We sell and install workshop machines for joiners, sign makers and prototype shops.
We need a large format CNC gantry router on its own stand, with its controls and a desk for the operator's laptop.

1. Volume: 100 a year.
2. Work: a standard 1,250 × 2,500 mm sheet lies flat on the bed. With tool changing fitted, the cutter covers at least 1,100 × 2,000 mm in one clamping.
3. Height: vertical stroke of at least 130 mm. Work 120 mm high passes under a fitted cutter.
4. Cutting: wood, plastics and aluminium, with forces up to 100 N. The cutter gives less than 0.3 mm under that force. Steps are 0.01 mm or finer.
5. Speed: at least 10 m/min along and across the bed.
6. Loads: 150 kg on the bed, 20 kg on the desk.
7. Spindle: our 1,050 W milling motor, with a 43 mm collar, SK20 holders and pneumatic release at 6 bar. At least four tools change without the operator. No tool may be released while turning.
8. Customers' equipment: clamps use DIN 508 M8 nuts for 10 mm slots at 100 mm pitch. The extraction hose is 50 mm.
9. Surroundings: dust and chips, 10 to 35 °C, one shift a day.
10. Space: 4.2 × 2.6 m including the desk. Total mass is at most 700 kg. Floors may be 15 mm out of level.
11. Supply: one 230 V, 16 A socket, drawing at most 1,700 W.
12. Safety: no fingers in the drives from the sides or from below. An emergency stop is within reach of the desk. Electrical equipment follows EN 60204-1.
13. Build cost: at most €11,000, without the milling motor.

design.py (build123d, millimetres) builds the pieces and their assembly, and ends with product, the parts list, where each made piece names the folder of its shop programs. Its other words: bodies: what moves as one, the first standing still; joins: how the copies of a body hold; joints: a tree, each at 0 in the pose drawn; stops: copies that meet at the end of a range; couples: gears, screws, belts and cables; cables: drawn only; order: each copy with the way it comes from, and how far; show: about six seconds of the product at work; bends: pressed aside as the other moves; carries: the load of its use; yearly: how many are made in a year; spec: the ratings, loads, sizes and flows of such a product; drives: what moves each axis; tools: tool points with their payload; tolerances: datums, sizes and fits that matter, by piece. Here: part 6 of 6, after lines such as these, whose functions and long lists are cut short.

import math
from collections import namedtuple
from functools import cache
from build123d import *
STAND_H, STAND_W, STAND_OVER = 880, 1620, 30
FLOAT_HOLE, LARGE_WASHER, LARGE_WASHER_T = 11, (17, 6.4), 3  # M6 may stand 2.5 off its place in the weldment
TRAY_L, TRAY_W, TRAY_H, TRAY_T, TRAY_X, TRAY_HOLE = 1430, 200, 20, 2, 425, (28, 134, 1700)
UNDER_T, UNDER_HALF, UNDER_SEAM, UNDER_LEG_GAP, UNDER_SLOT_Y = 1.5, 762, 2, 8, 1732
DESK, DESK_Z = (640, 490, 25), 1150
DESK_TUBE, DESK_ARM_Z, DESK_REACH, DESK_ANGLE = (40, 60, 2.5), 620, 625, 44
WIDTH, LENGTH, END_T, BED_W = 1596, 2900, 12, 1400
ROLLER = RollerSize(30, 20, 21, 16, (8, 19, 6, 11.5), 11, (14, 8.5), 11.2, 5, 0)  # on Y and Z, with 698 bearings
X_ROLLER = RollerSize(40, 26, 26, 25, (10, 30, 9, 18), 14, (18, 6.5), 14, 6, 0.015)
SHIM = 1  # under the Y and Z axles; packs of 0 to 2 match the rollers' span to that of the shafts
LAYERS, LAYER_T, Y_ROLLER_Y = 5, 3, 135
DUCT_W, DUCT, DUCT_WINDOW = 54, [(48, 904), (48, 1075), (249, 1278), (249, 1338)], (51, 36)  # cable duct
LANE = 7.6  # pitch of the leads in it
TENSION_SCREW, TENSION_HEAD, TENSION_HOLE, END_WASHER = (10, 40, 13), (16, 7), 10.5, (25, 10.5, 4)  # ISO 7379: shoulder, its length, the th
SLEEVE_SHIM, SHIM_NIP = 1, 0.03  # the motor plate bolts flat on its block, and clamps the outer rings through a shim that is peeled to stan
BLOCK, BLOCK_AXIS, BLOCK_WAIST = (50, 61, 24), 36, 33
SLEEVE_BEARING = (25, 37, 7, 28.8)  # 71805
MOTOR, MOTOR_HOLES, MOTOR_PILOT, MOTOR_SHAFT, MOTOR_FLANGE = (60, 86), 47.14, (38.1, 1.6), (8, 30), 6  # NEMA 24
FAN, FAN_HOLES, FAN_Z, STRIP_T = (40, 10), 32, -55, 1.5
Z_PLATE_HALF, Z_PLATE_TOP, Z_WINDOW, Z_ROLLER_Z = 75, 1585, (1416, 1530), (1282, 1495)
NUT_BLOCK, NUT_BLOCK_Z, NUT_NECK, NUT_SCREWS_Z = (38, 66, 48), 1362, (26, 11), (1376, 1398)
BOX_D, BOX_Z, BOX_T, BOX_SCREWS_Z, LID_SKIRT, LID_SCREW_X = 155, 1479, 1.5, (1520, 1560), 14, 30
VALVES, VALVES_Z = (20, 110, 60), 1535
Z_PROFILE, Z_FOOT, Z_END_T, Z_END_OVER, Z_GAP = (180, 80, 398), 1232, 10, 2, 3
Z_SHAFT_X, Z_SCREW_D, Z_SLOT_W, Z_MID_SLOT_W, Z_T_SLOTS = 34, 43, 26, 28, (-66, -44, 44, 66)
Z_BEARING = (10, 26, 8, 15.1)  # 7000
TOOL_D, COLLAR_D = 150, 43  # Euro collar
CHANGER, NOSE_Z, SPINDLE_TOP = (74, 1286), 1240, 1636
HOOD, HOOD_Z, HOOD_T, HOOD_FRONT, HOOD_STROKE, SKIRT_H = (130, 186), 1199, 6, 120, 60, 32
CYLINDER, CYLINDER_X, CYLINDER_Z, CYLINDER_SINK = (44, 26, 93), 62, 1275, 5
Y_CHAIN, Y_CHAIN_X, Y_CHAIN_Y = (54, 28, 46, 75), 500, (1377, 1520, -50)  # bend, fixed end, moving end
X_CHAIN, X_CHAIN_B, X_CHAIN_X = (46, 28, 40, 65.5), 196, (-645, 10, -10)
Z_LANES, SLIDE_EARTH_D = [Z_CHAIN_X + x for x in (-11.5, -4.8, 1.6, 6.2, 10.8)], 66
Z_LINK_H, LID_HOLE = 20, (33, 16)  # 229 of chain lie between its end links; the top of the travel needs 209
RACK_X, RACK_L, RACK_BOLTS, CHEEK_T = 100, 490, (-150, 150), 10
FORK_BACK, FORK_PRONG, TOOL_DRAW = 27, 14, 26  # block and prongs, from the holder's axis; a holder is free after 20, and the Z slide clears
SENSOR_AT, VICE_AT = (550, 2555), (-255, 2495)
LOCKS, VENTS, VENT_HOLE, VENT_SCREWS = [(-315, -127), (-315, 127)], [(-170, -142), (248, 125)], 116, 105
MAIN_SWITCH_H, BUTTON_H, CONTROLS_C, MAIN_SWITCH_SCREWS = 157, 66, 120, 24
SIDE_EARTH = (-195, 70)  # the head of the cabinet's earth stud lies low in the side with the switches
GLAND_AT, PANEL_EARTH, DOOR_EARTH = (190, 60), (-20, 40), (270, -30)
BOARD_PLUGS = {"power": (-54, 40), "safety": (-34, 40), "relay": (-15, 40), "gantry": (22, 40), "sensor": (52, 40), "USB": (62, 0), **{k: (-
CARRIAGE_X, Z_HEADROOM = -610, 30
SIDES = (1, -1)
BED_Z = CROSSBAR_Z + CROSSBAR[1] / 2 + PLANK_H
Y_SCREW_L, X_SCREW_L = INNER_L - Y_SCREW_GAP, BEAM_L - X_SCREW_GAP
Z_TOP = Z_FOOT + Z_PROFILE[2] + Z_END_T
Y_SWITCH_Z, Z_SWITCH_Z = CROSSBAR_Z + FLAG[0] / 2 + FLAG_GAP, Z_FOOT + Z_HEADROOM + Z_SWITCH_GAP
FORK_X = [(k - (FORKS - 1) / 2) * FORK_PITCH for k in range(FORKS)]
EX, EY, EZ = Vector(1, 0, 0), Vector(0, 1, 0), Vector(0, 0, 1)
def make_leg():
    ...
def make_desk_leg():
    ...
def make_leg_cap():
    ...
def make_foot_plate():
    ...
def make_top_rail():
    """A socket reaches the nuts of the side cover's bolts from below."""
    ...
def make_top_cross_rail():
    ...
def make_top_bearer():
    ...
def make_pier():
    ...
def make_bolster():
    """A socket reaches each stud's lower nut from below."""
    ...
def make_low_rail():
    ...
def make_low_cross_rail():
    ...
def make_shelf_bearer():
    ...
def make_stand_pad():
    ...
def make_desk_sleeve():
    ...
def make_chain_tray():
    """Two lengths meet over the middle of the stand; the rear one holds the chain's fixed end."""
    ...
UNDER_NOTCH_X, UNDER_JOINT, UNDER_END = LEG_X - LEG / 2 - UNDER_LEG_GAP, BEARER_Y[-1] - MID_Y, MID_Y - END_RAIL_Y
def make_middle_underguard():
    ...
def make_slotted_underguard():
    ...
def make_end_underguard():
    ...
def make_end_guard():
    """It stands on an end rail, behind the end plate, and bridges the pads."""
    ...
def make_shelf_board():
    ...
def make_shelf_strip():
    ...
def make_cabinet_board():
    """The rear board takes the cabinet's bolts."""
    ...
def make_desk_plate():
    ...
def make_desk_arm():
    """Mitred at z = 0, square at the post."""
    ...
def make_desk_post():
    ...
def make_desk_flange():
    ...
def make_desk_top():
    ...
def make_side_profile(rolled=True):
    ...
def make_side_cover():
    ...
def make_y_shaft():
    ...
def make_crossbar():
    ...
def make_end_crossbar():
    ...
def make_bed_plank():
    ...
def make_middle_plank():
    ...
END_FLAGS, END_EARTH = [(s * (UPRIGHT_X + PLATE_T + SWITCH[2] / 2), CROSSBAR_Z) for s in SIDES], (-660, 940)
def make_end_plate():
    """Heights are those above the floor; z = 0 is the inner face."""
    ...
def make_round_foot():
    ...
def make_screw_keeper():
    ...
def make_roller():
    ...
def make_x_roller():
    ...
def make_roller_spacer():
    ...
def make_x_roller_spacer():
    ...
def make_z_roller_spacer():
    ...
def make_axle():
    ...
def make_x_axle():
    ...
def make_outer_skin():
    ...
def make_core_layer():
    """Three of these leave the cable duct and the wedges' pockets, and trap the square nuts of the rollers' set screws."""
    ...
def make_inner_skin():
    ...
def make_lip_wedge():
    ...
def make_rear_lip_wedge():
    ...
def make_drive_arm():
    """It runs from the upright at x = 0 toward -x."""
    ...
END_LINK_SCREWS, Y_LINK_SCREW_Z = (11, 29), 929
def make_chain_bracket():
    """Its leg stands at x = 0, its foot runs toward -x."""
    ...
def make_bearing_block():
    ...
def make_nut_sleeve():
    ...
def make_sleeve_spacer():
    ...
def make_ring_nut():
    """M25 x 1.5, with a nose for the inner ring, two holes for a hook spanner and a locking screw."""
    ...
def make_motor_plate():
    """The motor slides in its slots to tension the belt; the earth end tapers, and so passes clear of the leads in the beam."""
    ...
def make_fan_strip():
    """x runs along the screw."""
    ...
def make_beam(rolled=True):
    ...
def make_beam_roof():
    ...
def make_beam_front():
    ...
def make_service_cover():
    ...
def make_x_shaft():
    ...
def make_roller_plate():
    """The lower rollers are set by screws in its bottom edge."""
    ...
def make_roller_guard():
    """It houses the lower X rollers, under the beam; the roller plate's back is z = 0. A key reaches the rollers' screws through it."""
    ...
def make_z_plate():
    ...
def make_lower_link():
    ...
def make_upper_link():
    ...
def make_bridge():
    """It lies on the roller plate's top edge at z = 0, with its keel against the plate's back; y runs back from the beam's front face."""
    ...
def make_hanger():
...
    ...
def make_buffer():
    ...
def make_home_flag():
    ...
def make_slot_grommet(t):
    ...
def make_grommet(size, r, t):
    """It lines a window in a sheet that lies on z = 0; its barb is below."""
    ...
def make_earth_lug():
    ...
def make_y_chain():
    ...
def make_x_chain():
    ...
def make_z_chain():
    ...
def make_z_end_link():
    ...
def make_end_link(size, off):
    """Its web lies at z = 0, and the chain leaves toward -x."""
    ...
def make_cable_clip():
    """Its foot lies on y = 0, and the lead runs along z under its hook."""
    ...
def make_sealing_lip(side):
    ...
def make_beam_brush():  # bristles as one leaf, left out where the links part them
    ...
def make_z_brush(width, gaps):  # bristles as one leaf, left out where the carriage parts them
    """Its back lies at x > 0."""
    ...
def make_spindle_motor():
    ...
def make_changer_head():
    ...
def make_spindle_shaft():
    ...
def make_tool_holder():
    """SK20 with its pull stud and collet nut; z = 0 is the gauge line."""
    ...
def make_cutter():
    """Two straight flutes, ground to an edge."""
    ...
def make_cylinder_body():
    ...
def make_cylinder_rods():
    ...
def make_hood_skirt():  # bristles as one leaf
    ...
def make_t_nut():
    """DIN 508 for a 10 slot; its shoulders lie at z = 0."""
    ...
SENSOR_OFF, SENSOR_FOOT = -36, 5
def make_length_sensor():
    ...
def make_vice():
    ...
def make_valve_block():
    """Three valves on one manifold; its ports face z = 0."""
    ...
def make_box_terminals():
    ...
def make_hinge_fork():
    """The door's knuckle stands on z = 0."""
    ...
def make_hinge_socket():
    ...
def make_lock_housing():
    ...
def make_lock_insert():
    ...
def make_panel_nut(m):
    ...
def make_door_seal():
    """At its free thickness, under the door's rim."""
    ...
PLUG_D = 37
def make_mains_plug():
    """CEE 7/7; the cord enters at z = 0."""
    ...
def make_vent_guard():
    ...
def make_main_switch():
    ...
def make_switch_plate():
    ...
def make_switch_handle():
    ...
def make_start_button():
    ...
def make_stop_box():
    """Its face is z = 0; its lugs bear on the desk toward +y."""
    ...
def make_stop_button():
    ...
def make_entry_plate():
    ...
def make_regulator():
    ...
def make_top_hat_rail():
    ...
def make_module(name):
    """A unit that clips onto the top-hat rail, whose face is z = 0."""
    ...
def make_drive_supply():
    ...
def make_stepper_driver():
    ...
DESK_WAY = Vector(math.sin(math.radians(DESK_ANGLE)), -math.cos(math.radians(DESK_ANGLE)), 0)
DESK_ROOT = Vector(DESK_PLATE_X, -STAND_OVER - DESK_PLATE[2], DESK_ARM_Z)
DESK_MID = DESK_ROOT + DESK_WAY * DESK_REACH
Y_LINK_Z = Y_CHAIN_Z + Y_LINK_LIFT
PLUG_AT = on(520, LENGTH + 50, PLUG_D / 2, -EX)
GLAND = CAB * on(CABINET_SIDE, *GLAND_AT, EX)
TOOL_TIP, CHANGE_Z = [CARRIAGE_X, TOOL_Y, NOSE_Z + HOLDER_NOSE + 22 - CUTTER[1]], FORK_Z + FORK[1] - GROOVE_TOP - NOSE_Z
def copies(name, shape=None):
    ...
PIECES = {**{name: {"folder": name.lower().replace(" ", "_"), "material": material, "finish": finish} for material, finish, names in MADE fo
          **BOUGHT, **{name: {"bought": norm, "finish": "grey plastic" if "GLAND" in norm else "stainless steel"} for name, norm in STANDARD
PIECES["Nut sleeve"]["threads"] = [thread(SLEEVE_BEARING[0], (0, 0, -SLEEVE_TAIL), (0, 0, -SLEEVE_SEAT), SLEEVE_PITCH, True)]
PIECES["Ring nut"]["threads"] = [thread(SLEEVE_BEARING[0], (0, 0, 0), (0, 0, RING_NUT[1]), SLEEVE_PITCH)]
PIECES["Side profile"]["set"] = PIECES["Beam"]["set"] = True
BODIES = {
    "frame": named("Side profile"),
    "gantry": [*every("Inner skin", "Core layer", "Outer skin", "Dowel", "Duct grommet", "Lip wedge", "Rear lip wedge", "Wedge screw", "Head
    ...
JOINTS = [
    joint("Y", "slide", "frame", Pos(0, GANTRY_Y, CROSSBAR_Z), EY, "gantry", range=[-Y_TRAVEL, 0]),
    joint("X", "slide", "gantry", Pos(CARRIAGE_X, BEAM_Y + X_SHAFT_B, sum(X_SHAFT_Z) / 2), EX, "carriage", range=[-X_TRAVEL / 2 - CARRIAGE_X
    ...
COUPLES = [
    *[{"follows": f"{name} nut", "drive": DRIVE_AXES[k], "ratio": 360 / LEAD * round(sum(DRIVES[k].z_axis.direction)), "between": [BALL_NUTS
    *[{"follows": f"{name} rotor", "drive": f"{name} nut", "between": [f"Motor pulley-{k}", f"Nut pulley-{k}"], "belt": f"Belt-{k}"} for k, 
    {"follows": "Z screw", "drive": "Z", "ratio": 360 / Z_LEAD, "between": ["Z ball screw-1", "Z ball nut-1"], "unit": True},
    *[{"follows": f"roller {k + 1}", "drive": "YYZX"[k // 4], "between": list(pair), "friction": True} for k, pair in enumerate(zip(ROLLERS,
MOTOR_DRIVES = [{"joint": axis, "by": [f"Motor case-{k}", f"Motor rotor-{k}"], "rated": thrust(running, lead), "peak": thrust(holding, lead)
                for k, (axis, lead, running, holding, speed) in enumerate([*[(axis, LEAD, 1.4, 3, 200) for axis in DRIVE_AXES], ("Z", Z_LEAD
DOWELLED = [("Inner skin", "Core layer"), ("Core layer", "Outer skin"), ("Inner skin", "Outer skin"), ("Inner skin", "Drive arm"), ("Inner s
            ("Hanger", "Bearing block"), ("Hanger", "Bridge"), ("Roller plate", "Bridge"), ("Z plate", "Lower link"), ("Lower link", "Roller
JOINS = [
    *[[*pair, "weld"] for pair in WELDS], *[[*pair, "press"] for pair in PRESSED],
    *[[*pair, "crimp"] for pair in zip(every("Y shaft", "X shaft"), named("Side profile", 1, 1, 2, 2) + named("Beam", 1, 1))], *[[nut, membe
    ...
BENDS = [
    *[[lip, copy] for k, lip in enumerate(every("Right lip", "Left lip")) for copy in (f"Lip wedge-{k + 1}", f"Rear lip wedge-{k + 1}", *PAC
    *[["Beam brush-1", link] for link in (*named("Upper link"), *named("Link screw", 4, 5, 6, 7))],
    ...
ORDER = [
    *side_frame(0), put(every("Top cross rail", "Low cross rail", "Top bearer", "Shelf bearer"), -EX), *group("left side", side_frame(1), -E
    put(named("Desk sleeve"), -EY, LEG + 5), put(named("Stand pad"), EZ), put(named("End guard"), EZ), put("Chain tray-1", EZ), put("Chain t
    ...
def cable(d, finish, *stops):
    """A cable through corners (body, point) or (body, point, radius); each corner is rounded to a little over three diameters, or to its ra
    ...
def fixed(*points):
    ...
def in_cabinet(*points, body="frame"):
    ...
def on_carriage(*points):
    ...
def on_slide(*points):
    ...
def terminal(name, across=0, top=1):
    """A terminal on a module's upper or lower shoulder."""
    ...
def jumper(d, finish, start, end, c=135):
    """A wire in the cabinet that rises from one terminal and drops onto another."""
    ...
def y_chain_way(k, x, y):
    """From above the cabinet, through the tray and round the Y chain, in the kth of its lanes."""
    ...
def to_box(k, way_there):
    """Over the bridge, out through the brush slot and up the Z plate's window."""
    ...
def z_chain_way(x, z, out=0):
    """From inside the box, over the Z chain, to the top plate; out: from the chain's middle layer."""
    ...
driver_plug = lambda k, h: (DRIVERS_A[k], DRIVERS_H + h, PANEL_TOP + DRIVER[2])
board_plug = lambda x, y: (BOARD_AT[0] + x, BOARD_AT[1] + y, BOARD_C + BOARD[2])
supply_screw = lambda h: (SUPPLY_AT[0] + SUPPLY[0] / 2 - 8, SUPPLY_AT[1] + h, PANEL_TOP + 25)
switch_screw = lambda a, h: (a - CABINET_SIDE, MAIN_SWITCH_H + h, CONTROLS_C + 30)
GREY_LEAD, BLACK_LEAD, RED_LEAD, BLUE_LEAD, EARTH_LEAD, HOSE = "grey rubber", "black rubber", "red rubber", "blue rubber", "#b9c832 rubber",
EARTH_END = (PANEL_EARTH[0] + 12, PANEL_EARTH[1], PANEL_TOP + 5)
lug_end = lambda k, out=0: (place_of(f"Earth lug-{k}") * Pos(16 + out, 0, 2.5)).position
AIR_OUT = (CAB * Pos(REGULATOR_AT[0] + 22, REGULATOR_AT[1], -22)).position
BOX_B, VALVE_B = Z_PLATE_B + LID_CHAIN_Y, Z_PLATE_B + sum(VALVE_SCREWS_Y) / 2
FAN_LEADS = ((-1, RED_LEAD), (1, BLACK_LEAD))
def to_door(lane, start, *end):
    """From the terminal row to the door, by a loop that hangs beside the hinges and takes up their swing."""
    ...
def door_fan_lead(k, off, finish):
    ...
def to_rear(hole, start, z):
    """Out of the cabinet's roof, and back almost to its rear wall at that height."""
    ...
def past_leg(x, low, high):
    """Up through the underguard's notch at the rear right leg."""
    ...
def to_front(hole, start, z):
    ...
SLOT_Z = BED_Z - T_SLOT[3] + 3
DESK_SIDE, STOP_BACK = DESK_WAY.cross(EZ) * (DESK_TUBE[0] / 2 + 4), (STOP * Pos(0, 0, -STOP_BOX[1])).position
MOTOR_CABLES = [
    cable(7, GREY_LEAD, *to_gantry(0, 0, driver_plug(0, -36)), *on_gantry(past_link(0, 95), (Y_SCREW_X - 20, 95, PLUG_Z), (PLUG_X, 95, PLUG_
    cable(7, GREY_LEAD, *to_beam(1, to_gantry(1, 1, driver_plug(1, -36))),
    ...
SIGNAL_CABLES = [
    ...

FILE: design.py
    cable(4, "white rubber", *(sensor_exit := to_rear(7, board_plug(*BOARD_PLUGS["sensor"]), 761)),
          *fixed((sensor_exit[-1][1][0], LENGTH + 45, 761), *[(SENSOR_AT[0], y, z) for y, z in ((LENGTH + 45, STAND_H), (LENGTH + 45, SLOT_Z), (SENSOR_AT[1] + 115, SLOT_Z), (SENSOR_AT[1] + 75, BED_Z + 10))],
                 *[(SENSOR_AT[0] + SENSOR_OFF, SENSOR_AT[1] + y, BED_Z + 10) for y in (40, 17)])),
    cable(4, BLACK_LEAD, *to_front(8, board_plug(*BOARD_PLUGS["USB"]), 770),
          *fixed((712, 2000, 800), (712, 200, 800), (790, 75, 700), (790, 75, 520), (715, 65, 440), (712, -60, 440), (740, -80, 655),
                 (DESK_MID.X - 45, DESK_MID.Y + 30, 655), (DESK_MID.X - 45, DESK_MID.Y + 30, 1100), (DESK_MID.X - 45, DESK_MID.Y + DESK[1] / 2 + 12, 1100), (DESK_MID.X - 45, DESK_MID.Y + DESK[1] / 2 + 12, DESK_Z - 10))),
    cable(5, GREY_LEAD, *to_front(12, terminal("Safety relay", 6), 780),
          *fixed((704, 2000, 800), (704, 200, 800), (704, 90, DESK_ARM_Z), (704, -60, DESK_ARM_Z), DESK_ROOT + DESK_SIDE + DESK_WAY * 90, DESK_MID + DESK_SIDE,
                 DESK_MID + DESK_SIDE + EZ * (STOP_BACK.Z - DESK_ARM_Z), STOP_BACK + EX * 30, STOP_BACK))]
HOSES = [
    cable(6, "blue plastic", *to_box(6, [*fixed(AIR_OUT, AIR_OUT + EY * 35), *y_chain_way(6, AIR_OUT.X, AIR_OUT.Y + 35)]), *on_carriage((1.5 * LANE, VALVE_B - 5, 1510), (40, VALVE_B - 5, VALVES_Z - 12), (BOX_HALF, VALVE_B - 5, VALVES_Z - 12))),
    *[cable(4, HOSE, *on_carriage((BOX_HALF, VALVE_B + 10 - 7 * k, VALVES_Z + 8), (lane - 8, VALVE_B + 10 - 7 * k, VALVES_Z + 8)), *z_chain_way(lane, VALVES_Z + 14),
            *on_slide((lane, 105, Z_TOP + 16), (x, d, Z_TOP - 50), (x, d, z), end))
      for k, (lane, (x, d, z, end)) in enumerate(zip(Z_LANES[2:], ((55, TOOL_D, 1335, (CHANGER[0] / 2, TOOL_D, 1335)), (50, 124, 1360, (50, Z_PROFILE[1] + CYLINDER[1], 1360)), (78, 124, 1284, (78, Z_PROFILE[1] + CYLINDER[1], 1284)))))]]
CABINET_WIRES = [
    cable(8.5, BLACK_LEAD, *in_cabinet(mains := terminal("Terminal row", 38), (*mains[:2], 100), (mains[0] + 50, mains[1], 100), (170, *GLAND_AT), (CABINET_SIDE - 10, *GLAND_AT), (CABINET_SIDE + 20, *GLAND_AT)),
          *fixed(*[(GLAND.position.X, PLUG_AT.position.Y, z) for z in (GLAND.position.Z, PLUG_D / 2)], PLUG_AT.position)),
    cable(3, EARTH_LEAD, *to_rear(9, terminal("Terminal row", 20), 749), *past_leg(UNDER_NOTCH_X + 6, 749, 840), *fixed(lug_end(3, 20) - EZ * 50, lug_end(3, 20), lug_end(3))),
    cable(3, EARTH_LEAD, *to_rear(10, terminal("Terminal row", 2), 737), *past_leg(UNDER_NOTCH_X + 13, 737, 852),
          *fixed(lug_end(4, 14) - EY * 39.5 - EZ * (END_EARTH[1] - 852), lug_end(4, 14) - EY * 39.5, lug_end(4, 14), lug_end(4))),
    cable(3, EARTH_LEAD, *in_cabinet(shell := terminal("Terminal row", 22, -1), (*shell[:2], 148), *[(a, SIDE_EARTH[0], 148) for a in (shell[0], 30 - CABINET_SIDE)]), *fixed(lug_end(12, 32), lug_end(12))),
    cable(3, EARTH_LEAD, *to_door(5, terminal("Terminal row", 12, -1), (DOOR_EARTH[0] + 40, DOOR_EARTH[1], 203)), ("door", lug_end(13, 8)), ("door", lug_end(13))),
    jumper(3, EARTH_LEAD, terminal("Terminal row", -8), terminal("Spindle relay", -8), 112),
    cable(3, GREY_LEAD, *to_rear(11, terminal("Safety relay"), 725), *fixed(*[(AIR_OUT.X, AIR_OUT.Y + y, z) for y, z in ((23, 725), (-22, 725), (-22, AIR_OUT.Z + 58))])),
    *[wire for s, finish in ((1, "brown rubber"), (-1, BLUE_LEAD)) for wire in (
        jumper(3, finish, terminal("Terminal row", 12 + 4 * s), switch_screw(40 + 8 * s, 20), 172),
        jumper(3, finish, switch_screw(40 + 8 * s, -20), terminal("Breaker", 8 * s, -1), 166),
        jumper(3, finish, terminal("Breaker", 8 * s), terminal("Mains filter", 8 * s), 110 + 4 * s),
        jumper(3, finish, terminal("Mains filter", 8 * s - 10, -1), terminal("Contactor", 8 * s, -1), 110 + 4 * s),
        jumper(3, finish, terminal("Mains filter", 5 * s + 14, -1), terminal("Auxiliary supply", 8 * s, -1), 130 + 4 * s),
        jumper(3, finish, terminal("Contactor", 4 * s - 12), supply_screw(45 + 5 * s), 142 + 3 * s),
        jumper(3, finish, terminal("Contactor", 4 * s + 10), terminal("Spindle breaker", 4 * s), 118 + 3 * s),
        jumper(3, finish, terminal("Spindle breaker", 4 * s, -1), terminal("Spindle relay", 4 * s - 2, -1), 100 + 3 * s),
        jumper(3, finish, terminal("Spindle relay", 2 * s + 6), terminal("Run-down timer", 2 * s + 4), 98 + 3 * s))],
    jumper(3, RED_LEAD, terminal("Terminal row", -28, -1), terminal("Safety relay", -8, -1), 132), jumper(3, RED_LEAD, terminal("Safety relay", -3, -1), terminal("Contactor", 14, -1), 118),
    jumper(3, BLACK_LEAD, terminal("Contactor", -19, -1), terminal("Terminal row", -41, -1), 124), jumper(4, GREY_LEAD, terminal("Contactor", 19), terminal("Safety relay", -7, -1), 156),
    *[cable(2, finish, *in_cabinet((42 - CABINET_SIDE, BUTTON_H + 4 * s, CONTROLS_C), (20 * s - 290, BUTTON_H + 4 * s, CONTROLS_C), (*(start := terminal("Safety relay", 2 * s + 4, -1))[:2], 140), start)) for s, finish in FAN_LEADS],
    jumper(3, EARTH_LEAD, terminal("Terminal row", 38, -1), EARTH_END, 80), jumper(3, EARTH_LEAD, terminal("Terminal row", 30, -1), supply_screw(28), 90),
    *[jumper(5, RED_LEAD, supply_screw(-12 * k - 8), driver_plug(k, -18), 112 + 6 * k) for k in range(4)],
    *[jumper(4, GREY_LEAD, board_plug(*BOARD_PLUGS[k]), driver_plug(k, 28), 108) for k in range(4)],
    jumper(4, RED_LEAD, terminal("Auxiliary supply", -8), terminal("Terminal row", -34), 128), jumper(4, RED_LEAD, terminal("Terminal row", -34, -1), board_plug(*BOARD_PLUGS["power"]), 100),
    jumper(3, GREY_LEAD, board_plug(*BOARD_PLUGS["relay"]), terminal("Spindle relay", 8, -1), 150),
    *[jumper(4, GREY_LEAD, board_plug(BOARD_PLUGS["safety"][0] + 3 * s, BOARD_PLUGS["safety"][1]), terminal(name, 7, -1), 160 + 3 * s) for s, name in zip(SIDES, ("Safety relay", "Run-down timer"))],
    *[door_fan_lead(k, 2 * off, finish) for k in range(len(VENTS)) for off, finish in FAN_LEADS]]


if __name__ == "__main__":
    assembly = Compound(children=[
        *copies("Leg", make_leg()),  # Leg
        *copies("Desk leg", make_desk_leg()),  # Desk leg
        *copies("Leg cap", make_leg_cap()),  # Leg cap
        *copies("Foot plate", make_foot_plate()),  # Foot plate
        *copies("Top rail", make_top_rail()),  # Top rail
        *copies("Low rail", make_low_rail()),  # Low rail
        *copies("Top cross rail", make_top_cross_rail()),  # Top cross rail
        *copies("Low cross rail", make_low_cross_rail()),  # Low cross rail
        *copies("Top bearer", make_top_bearer()),  # Top bearer
        *copies("Pier", make_pier()),  # Pier
        *copies("Bolster", make_bolster()),  # Bolster
        *copies("Shelf bearer", make_shelf_bearer()),  # Shelf bearer
        *copies("Stand pad", make_stand_pad()),  # Stand pad
        *copies("Desk sleeve", make_desk_sleeve()),  # Desk sleeve
        *copies("Chain tray", make_chain_tray()),  # Chain tray
        *copies("Tray grommet", make_slot_grommet(TRAY_T)),  # Tray grommet
        *copies("Tray nut"),  # Tray nut
        *copies("End guard", make_end_guard()),  # End guard
        *copies("End underguard", make_end_underguard()),  # End underguard
        *copies("Middle underguard", make_middle_underguard()),  # Middle underguard
        *copies("Slotted underguard", make_slotted_underguard()),  # Slotted underguard
        *copies("Underguard grommet", make_slot_grommet(UNDER_T)),  # Underguard grommet
        *copies("Rivet nut", make_rivet_nut()),  # Rivet nut
        *copies("Underguard screw", make_flanged_screw(5, 12)),  # Underguard screw
        *copies("Levelling foot", make_levelling_foot()),  # Levelling foot
        *copies("Foot locknut"),  # Foot locknut
        *copies("Shelf board", make_shelf_board()),  # Shelf board
        *copies("Shelf strip", make_shelf_strip()),  # Shelf strip
        *copies("Cabinet board", make_cabinet_board()),  # Cabinet board
        *copies("Desk plate", make_desk_plate()),  # Desk plate
        *copies("Desk arm", make_desk_arm()),  # Desk arm
        *copies("Desk post", make_desk_post()),  # Desk post
        *copies("Desk flange", make_desk_flange()),  # Desk flange
        *copies("Desk top", make_desk_top()),  # Desk top
        *copies("Stop box", make_stop_box()),  # Stop box
        *copies("Stop button", make_stop_button()),  # Stop button
        *copies("Desk screw"),  # Desk screw
        *copies("Desk bolt"),  # Desk bolt
        *copies("Desk nut"),  # Desk nut
        *copies("Side profile", make_side_profile()),  # Side profile
        *copies("Side cover", make_side_cover()),  # Side cover
        *copies("Right lip", make_sealing_lip(1)),  # Right lip
        *copies("Left lip", make_sealing_lip(-1)),  # Left lip
        *copies("Y shaft", make_y_shaft()),  # Y shaft
        *copies("Crossbar", make_crossbar()),  # Crossbar
        *copies("End crossbar", make_end_crossbar()),  # End crossbar
        *copies("Crossbar screw"),  # Crossbar screw
        *copies("Bed plank", make_bed_plank()),  # Bed plank
        *copies("Middle plank", make_middle_plank()),  # Middle plank
        *copies("Plank screw"),  # Plank screw
        *copies("End plate", make_end_plate()),  # End plate
        *copies("End shaft screw"),  # End shaft screw
        *copies("End port screw"),  # End port screw
        *copies("End crossbar screw"),  # End crossbar screw
        *copies("Buffer", make_buffer()),  # Buffer
        *copies("Home flag", make_home_flag()),  # Home flag
        *copies("Round foot", make_round_foot()),  # Round foot
        *copies("Slot bolt"),  # Slot bolt
        *copies("Pad screw"),  # Pad screw
        *copies("Prop bolt"),  # Prop bolt
        *copies("Prop nut"),  # Prop nut
        *copies("Large washer", make_washer(*LARGE_WASHER, LARGE_WASHER_T)),  # Large washer
        *copies("Cover bolt"),  # Cover bolt
        *copies("Cover washer", make_washer(*LARGE_WASHER, LARGE_WASHER_T)),  # Cover washer
        *copies("Cover nut"),  # Cover nut
        *copies("End washer", make_washer(*END_WASHER)),  # End washer
        *copies("Disc springs", make_disc_springs()),  # Disc springs
        *copies("Tension screw", make_tension_screw()),  # Tension screw
        *copies("Screw keeper", make_screw_keeper()),  # Screw keeper
        *copies("Keeper screw"),  # Keeper screw
        *copies("Y ball screw", make_fixed_screw(Y_SCREW_L)),  # Y ball screw
        *copies("Y chain", make_y_chain()),  # Y chain
        *copies("Y chain screw"),  # Y chain screw
        *copies("Axle", make_axle()),  # Axle
        *copies("Axle shim", make_washer(ROLLER.collar[0], ROLLER.bearing[0] + 0.1, SHIM)),  # Axle shim
        *copies("Axle nut"),  # Axle nut
        *copies("Roller", make_roller()),  # Roller
        *copies("Roller spacer", make_roller_spacer()),  # Roller spacer
        *copies("Z roller spacer", make_z_roller_spacer()),  # Z roller spacer
        *copies("Roller inner ring", make_inner_ring(ROLLER.bearing)),  # Roller inner ring
        *copies("Roller outer ring", make_outer_ring(ROLLER.bearing)),  # Roller outer ring
        *copies("Roller screw"),  # Roller screw
        *copies("X axle", make_x_axle()),  # X axle
        *copies("X axle nut"),  # X axle nut
        *copies("X roller", make_x_roller()),  # X roller
        *copies("X roller spacer", make_x_roller_spacer()),  # X roller spacer
        *copies("X roller inner ring", make_inner_ring(X_ROLLER.bearing)),  # X roller inner ring
        *copies("X roller outer ring", make_outer_ring(X_ROLLER.bearing)),  # X roller outer ring
        *copies("X roller screw", make_flanged_screw(X_ROLLER.screw, 12)),  # X roller screw
        *copies("Y jack screw"),  # Y jack screw
        *copies("Jack nut", make_jack_nut()),  # Jack nut
        *copies("Jack screw"),  # Jack screw
        *copies("Inner skin", make_inner_skin()),  # Inner skin
        *copies("Core layer", make_core_layer()),  # Core layer
        *copies("Outer skin", make_outer_skin()),  # Outer skin
        *copies("Dowel"),  # Dowel
        *copies("Duct grommet", make_grommet(DUCT_WINDOW, 5, LAYER_T)),  # Duct grommet
        *copies("Lip wedge", make_lip_wedge()),  # Lip wedge
        *copies("Rear lip wedge", make_rear_lip_wedge()),  # Rear lip wedge
        *copies("Wedge screw"),  # Wedge screw
        *copies("Head shaft screw"),  # Head shaft screw
        *copies("Head beam screw"),  # Head beam screw
        *copies("Head cover screw"),  # Head cover screw
        *copies("Drive arm", make_drive_arm()),  # Drive arm
        *copies("Arm screw"),  # Arm screw
        *copies("Chain bracket", make_chain_bracket()),  # Chain bracket
        *copies("Bracket screw"),  # Bracket screw
        *copies("Bracket nut"),  # Bracket nut
        *copies("Y end link", make_end_link(Y_CHAIN, Y_LINK_Z - Y_LINK_SCREW_Z)),  # Y end link
        *copies("X end link", make_end_link(X_CHAIN, 0)),  # X end link
        *copies("Z end link", make_z_end_link()),  # Z end link
        *copies("End link screw"),  # End link screw
        *copies("Home switch", make_home_switch()),  # Home switch
        *copies("Switch screw"),  # Switch screw
        *copies("Bearing block", make_bearing_block()),  # Bearing block
        *copies("Block dowel"),  # Block dowel
        *copies("Sleeve inner ring", make_inner_ring(SLEEVE_BEARING)),  # Sleeve inner ring
        *copies("Sleeve outer ring", make_outer_ring(SLEEVE_BEARING)),  # Sleeve outer ring
        *copies("Sleeve shim", make_washer(SLEEVE_BEARING[1] - 0.1, BLOCK_WAIST, SLEEVE_SHIM + SHIM_NIP)),  # Sleeve shim
        *copies("Motor plate", make_motor_plate()),  # Motor plate
        *copies("Motor plate screw"),  # Motor plate screw
        *copies("Nut sleeve", make_nut_sleeve()),  # Nut sleeve
        *copies("Sleeve spacer", make_sleeve_spacer()),  # Sleeve spacer
        *copies("Nut pulley", make_pulley(SLEEVE_BEARING[0], True)),  # Nut pulley
        *copies("Ring nut", make_ring_nut()),  # Ring nut
        *copies("Ring set screw"),  # Ring set screw
        *copies("Y ball nut", make_ball_nut()),  # Y ball nut
        *copies("X ball nut", make_ball_nut()),  # X ball nut
        *copies("Nut set screw"),  # Nut set screw
        *copies("Grease nipple", make_grease_nipple()),  # Grease nipple
        *copies("Motor case", make_motor_case()),  # Motor case
        *copies("Motor rotor", make_motor_rotor()),  # Motor rotor
        *copies("Motor screw"),  # Motor screw
        *copies("Motor nut"),  # Motor nut
        *copies("Motor pulley", make_pulley(MOTOR_SHAFT[0], False)),  # Motor pulley
        *copies("Pulley set screw"),  # Pulley set screw
        *copies("Belt", make_belt()),  # Belt
        *copies("Fan strip", make_fan_strip()),  # Fan strip
        *copies("Motor fan", make_fan(*FAN, FAN_HOLES, 3)),  # Motor fan
        *copies("Strip screw"),  # Strip screw
        *copies("Y block screw"),  # Y block screw
        *copies("X block screw"),  # X block screw
        *copies("Earth lug", make_earth_lug()),  # Earth lug
        *copies("Earth screw"),  # Earth screw
        *copies("Earth stud"),  # Earth stud
        *copies("Earth nut"),  # Earth nut
        *copies("Beam", make_beam()),  # Beam
        *copies("Beam roof", make_beam_roof()),  # Beam roof
        *copies("Beam front", make_beam_front()),  # Beam front
        *copies("Beam brush", make_beam_brush()),  # Beam brush
        *copies("X shaft", make_x_shaft()),  # X shaft
        *copies("X ball screw", make_fixed_screw(X_SCREW_L)),  # X ball screw
        *copies("Service cover", make_service_cover()),  # Service cover
        *copies("Service screw"),  # Service screw
        *copies("X chain", make_x_chain()),  # X chain
        *copies("Cable clip", make_cable_clip()),  # Cable clip
        *copies("Z chain", make_z_chain()),  # Z chain
        *copies("Chain screw"),  # Chain screw
        *copies("Roller plate", make_roller_plate()),  # Roller plate
        *copies("Roller guard", make_roller_guard()),  # Roller guard
        *copies("Roller guard screw"),  # Roller guard screw
        *copies("Z plate", make_z_plate()),  # Z plate
        *copies("Stop screw"),  # Stop screw
        *copies("Lower link", make_lower_link()),  # Lower link
        *copies("Upper link", make_upper_link()),  # Upper link
        *copies("Link dowel"),  # Link dowel
        *copies("Link screw"),  # Link screw
        *copies("Bridge", make_bridge()),  # Bridge
        *copies("Hanger", make_hanger()),  # Hanger
        *copies("Bridge screw"),  # Bridge screw
        *copies("Bridge dowel"),  # Bridge dowel
        *copies("Hanger screw"),  # Hanger screw
        *copies("Z nut block", make_z_nut_block()),  # Z nut block
        *copies("Nut block screw"),  # Nut block screw
        *copies("Z ball nut", make_ball_nut()),  # Z ball nut
        *copies("Box", make_box()),  # Box
        *copies("Box lid", make_box_lid()),  # Box lid
        *copies("Lid grommet", make_grommet(LID_HOLE, 3, BOX_T)),  # Lid grommet
        *copies("Box screw"),  # Box screw
        *copies("Valve block", make_valve_block()),  # Valve block
        *copies("Valve screw"),  # Valve screw
        *copies("Box terminals", make_box_terminals()),  # Box terminals
        *copies("Terminal screw"),  # Terminal screw
        *copies("Box nut"),  # Box nut
        *copies("Z profile", make_z_profile()),  # Z profile
        *copies("Z shaft", make_z_shaft()),  # Z shaft
        *copies("Side brush", make_z_brush(Z_SLOT_W, [(z - 8, z + 8) for z in Z_ROLLER_Z])),  # Side brush
        *copies("Middle brush", make_z_brush(Z_MID_SLOT_W, [(Z_SWITCH_Z, NUT_BLOCK_Z + NUT_BLOCK[2] + 25)])),  # Middle brush
        *copies("Z top plate", make_z_top_plate()),  # Z top plate
        *copies("Z bottom plate", make_z_bottom_plate()),  # Z bottom plate
        *copies("Z end screw"),  # Z end screw
        *copies("Z shaft screw"),  # Z shaft screw
        *copies("Z shaft top screw"),  # Z shaft top screw
        *copies("Z housing", make_z_housing()),  # Z housing
        *copies("Z inner ring", make_inner_ring(Z_BEARING)),  # Z inner ring
        *copies("Z outer ring", make_outer_ring(Z_BEARING)),  # Z outer ring
        *copies("Bearing retainer", make_bearing_retainer()),  # Bearing retainer
        *copies("Retainer screw"),  # Retainer screw
        *copies("Z ball screw", make_z_ball_screw()),  # Z ball screw
        *copies("Z locknut", make_z_locknut()),  # Z locknut
        *copies("Coupling", make_coupling()),  # Coupling
        *copies("Z motor screw"),  # Z motor screw
        *copies("Z slot nut"),  # Z slot nut
        *copies("Clamp base", make_clamp_base()),  # Clamp base
        *copies("Clamp cap", make_clamp_cap()),  # Clamp cap
        *copies("Clamp screw"),  # Clamp screw
        *copies("Cap screw"),  # Cap screw
        *copies("Spindle motor", make_spindle_motor()),  # Spindle motor
        *copies("Changer head", make_changer_head()),  # Changer head
        *copies("Spindle shaft", make_spindle_shaft()),  # Spindle shaft
        *copies("Tool holder", make_tool_holder()),  # Tool holder
        *copies("Cutter", make_cutter()),  # Cutter
        *copies("Cylinder body", make_cylinder_body()),  # Cylinder body
        *copies("Cylinder rods", make_cylinder_rods()),  # Cylinder rods
        *copies("Cylinder screw"),  # Cylinder screw
        *copies("Hood plate", make_hood_plate()),  # Hood plate
        *copies("Hood screw"),  # Hood screw
        *copies("Hood stub", make_hood_stub()),  # Hood stub
        *copies("Hood skirt", make_hood_skirt()),  # Hood skirt
        *copies("Rack base", make_rack_base()),  # Rack base
        *copies("Rack bar", make_rack_bar()),  # Rack bar
        *copies("Rack cheek", make_rack_cheek()),  # Rack cheek
        *copies("Cheek screw"),  # Cheek screw
        *copies("Fork block", make_fork_block()),  # Fork block
        *copies("Fork", make_fork()),  # Fork
        *copies("Fork screw"),  # Fork screw
        *copies("T-nut", make_t_nut()),  # T-nut
        *copies("Rack screw"),  # Rack screw
        *copies("Length sensor", make_length_sensor()),  # Length sensor
        *copies("Sensor screw"),  # Sensor screw
        *copies("Vice", make_vice()),  # Vice
        *copies("Cabinet", make_cabinet()),  # Cabinet
        *copies("Cabinet roof", make_cabinet_roof()),  # Cabinet roof
        *copies("Cabinet floor", make_cabinet_floor()),  # Cabinet floor
        *copies("Cabinet bolt"),  # Cabinet bolt
        *copies("Cabinet washer"),  # Cabinet washer
        *copies("Cabinet nut"),  # Cabinet nut
        *copies("Door seal", make_door_seal()),  # Door seal
        *copies("Mains gland"),  # Mains gland
        *copies("Gland nut", make_panel_nut(16)),  # Gland nut
        *copies("Mains plug", make_mains_plug()),  # Mains plug
        *copies("Hinge fork", make_hinge_fork()),  # Hinge fork
        *copies("Hinge pin"),  # Hinge pin
        *copies("Hinge socket", make_hinge_socket()),  # Hinge socket
        *copies("Door", make_door()),  # Door
        *copies("Lock housing", make_lock_housing()),  # Lock housing
        *copies("Lock insert", make_lock_insert()),  # Lock insert
        *copies("Lock nut", make_panel_nut(19)),  # Lock nut
        *copies("Lock cam", make_lock_cam()),  # Lock cam
        *copies("Cam screw"),  # Cam screw
        *copies("Vent guard", make_vent_guard()),  # Vent guard
        *copies("Cabinet fan", make_fan(120, 25, VENT_SCREWS, 4)),  # Cabinet fan
        *copies("Vent screw"),  # Vent screw
        *copies("Main switch", make_main_switch()),  # Main switch
        *copies("Switch plate", make_switch_plate()),  # Switch plate
        *copies("Switch handle", make_switch_handle()),  # Switch handle
        *copies("Switch plate screw"),  # Switch plate screw
        *copies("Start button", make_start_button()),  # Start button
        *copies("Button nut", make_panel_nut(22)),  # Button nut
        *copies("Entry plate", make_entry_plate()),  # Entry plate
        *copies("Air regulator", make_regulator()),  # Air regulator
        *copies("Regulator screw"),  # Regulator screw
        *copies("Panel standoff"),  # Panel standoff
        *copies("Panel", make_panel()),  # Panel
        *copies("Panel nut"),  # Panel nut
        *copies("Panel screw"),  # Panel screw
        *copies("Top-hat rail", make_top_hat_rail()),  # Top-hat rail
        *copies("Breaker", make_module("Breaker")),  # Breaker
        *copies("Mains filter", make_module("Mains filter")),  # Mains filter
        *copies("Contactor", make_module("Contactor")),  # Contactor
        *copies("Safety relay", make_module("Safety relay")),  # Safety relay
        *copies("Spindle breaker", make_module("Spindle breaker")),  # Spindle breaker
        *copies("Spindle relay", make_module("Spindle relay")),  # Spindle relay
        *copies("Run-down timer", make_module("Run-down timer")),  # Run-down timer
        *copies("Auxiliary supply", make_module("Auxiliary supply")),  # Auxiliary supply
        *copies("Terminal row", make_module("Terminal row")),  # Terminal row
        *copies("Drive supply", make_drive_supply()),  # Drive supply
        *copies("Stepper driver", make_stepper_driver()),  # Stepper driver
        *copies("Unit screw"),  # Unit screw
        *copies("Board standoff"),  # Board standoff
        *copies("Control board", make_control_board()),  # Control board
        *copies("Board screw"),  # Board screw
    ])

product = {
    "name": "Q.408 gantry router",
    "yearly": 100,
    "pieces": PIECES,
    "bodies": BODIES,
    "joins": JOINS,
    "tolerances": {"together": [list(pair) for pair in DOWELLED]},

    "joints": JOINTS,
    "stops": [{"joint": "door", "at": 92, "between": ["Door-1", "Leg-2"]}],
    "couples": COUPLES,
    "bends": BENDS,
    "drives": [*MOTOR_DRIVES,
               {"joint": "spindle", "by": ["Spindle motor-1", "Spindle shaft-1"], "rated": 0.25, "peak": 0.6, "speed": 150000},
               {"joint": "hood", "by": ["Cylinder body-1", "Cylinder rods-1"], "rated": 90, "peak": 120, "speed": 150}],
    "tools": [{"on": "Cutter-1", "at": TOOL_TIP, "payload_kg": 8}],
    # Mains 230 V 16 A: plug, cord of 3 x 1.5 mm2, gland, terminal row, red emergency-off switch (cuts everything), breaker with 30 mA trip, filter; then the 24 V supply and the contactor.
    # Stop circuit, 24 V: the mushroom button at the desk (both channels) and the regulator's pressure switch lie in the safety relay's loop, whose contacts feed the contactor's 24 V coil from the terminal row.
    # A stop or a loss of air so cuts drives and spindle together, and stays latched until the green button is pressed; the board reads READY and AIR, and drops the job and the spindle's command.
    # 48 V 12.5 A, from the contactor through the drive supply: four drivers of 5.6 A, each with one cable of 0.75 mm2 cores to the plug of its 4.2 A motor.
    # Further cores of 0.25 mm2 in the Y and X motor cables feed that motor's fan and read its home switch; they come from the board's plug for that driver.
    # 230 V 5 A, from the contactor through the C6 breaker and the spindle relay: the black cable of 3 x 1.0 mm2 to the milling motor, which carries nothing else.
    # The run-down timer watches the relay's output, and closes 15 s after it has gone dead; only that contact (STILL) feeds the changer's valve, so no tool is freed from a turning spindle.
    # The changer's clamp sensor (CLAMPED) feeds the spindle relay's input, so it starts only on a gripped holder. The board reads both.
    # 24 V 2.5 A: control board, safety relay, contactor's coil, timer, door fans (the lower blows in, the upper out); by the signal cable of 10 x 0.25 mm2 to the box the three valves and the Z home switch,
    # and from there by two grey leads the clamp sensor and the motor's isolated 0-10 V speed input. The length sensor and USB plug into the board.
    # Earth, each from the terminal row: panel, cabinet, door, drive supply, stand, bed, spindle cable and the right motor plate, with straps on to the upright and the beam.
    # From that upright a lead runs through the X chain to the Z plate, which carries box and bridge, and another over the Z chain to the slide. All are of 1.5 mm2: under 0.1 ohm to the slide.
    # Air, 6 bar: coupling plug, regulator, manifold; then one valve each for the changer and for the two sides of the hood's cylinder, which vents through the silencer.
    # A cable of several cores, and each pair of 48 V or 24 V leads in the cabinet, is drawn as one
    "cables": MOTOR_CABLES + SIGNAL_CABLES + HOSES + CABINET_WIRES,
    "order": ORDER,
    "show": [{"move": {"Y": -1500, "Z": 20, "spindle": 1440}, "seconds": 1.3},
             {"move": {"X": 250, "Z": -105, "spindle": 2520}, "seconds": 0.6},
             {"move": {"Y": -2200, "spindle": 3960}, "seconds": 0.7, "steady": True},
             {"move": {"X": RACK_X + FORK_X[-1] - CARRIAGE_X, "spindle": 5400}, "seconds": 0.7, "steady": True},
             {"move": {"Y": -1500, "spindle": 6840}, "seconds": 0.7, "steady": True},
             {"move": {"Z": 20, "hood": HOOD_STROKE, "spindle": 7200}, "seconds": 0.5},
             {"move": {"Y": -TOOL_DRAW}, "seconds": 1.2},
             {"move": {"Z": CHANGE_Z}, "seconds": 0.5},
             {"move": {"Y": 0}, "seconds": 0.5}],
    "carries": [{"on": ["Bed plank-3", "Middle plank-1", "Bed plank-4"], "newtons": 1500}, {"on": ["Desk top-1"], "newtons": 200}],
    # The spindle's torque gives a cutting force of 100 N at most.
    "spec": {"grams": 275000 + 270000, "volts": 230, "watts": 1700, "loads": [{"on": "Cutter-1", "newtons": 100, "way": [0, 1, 0], "at": TOOL_TIP}]}}
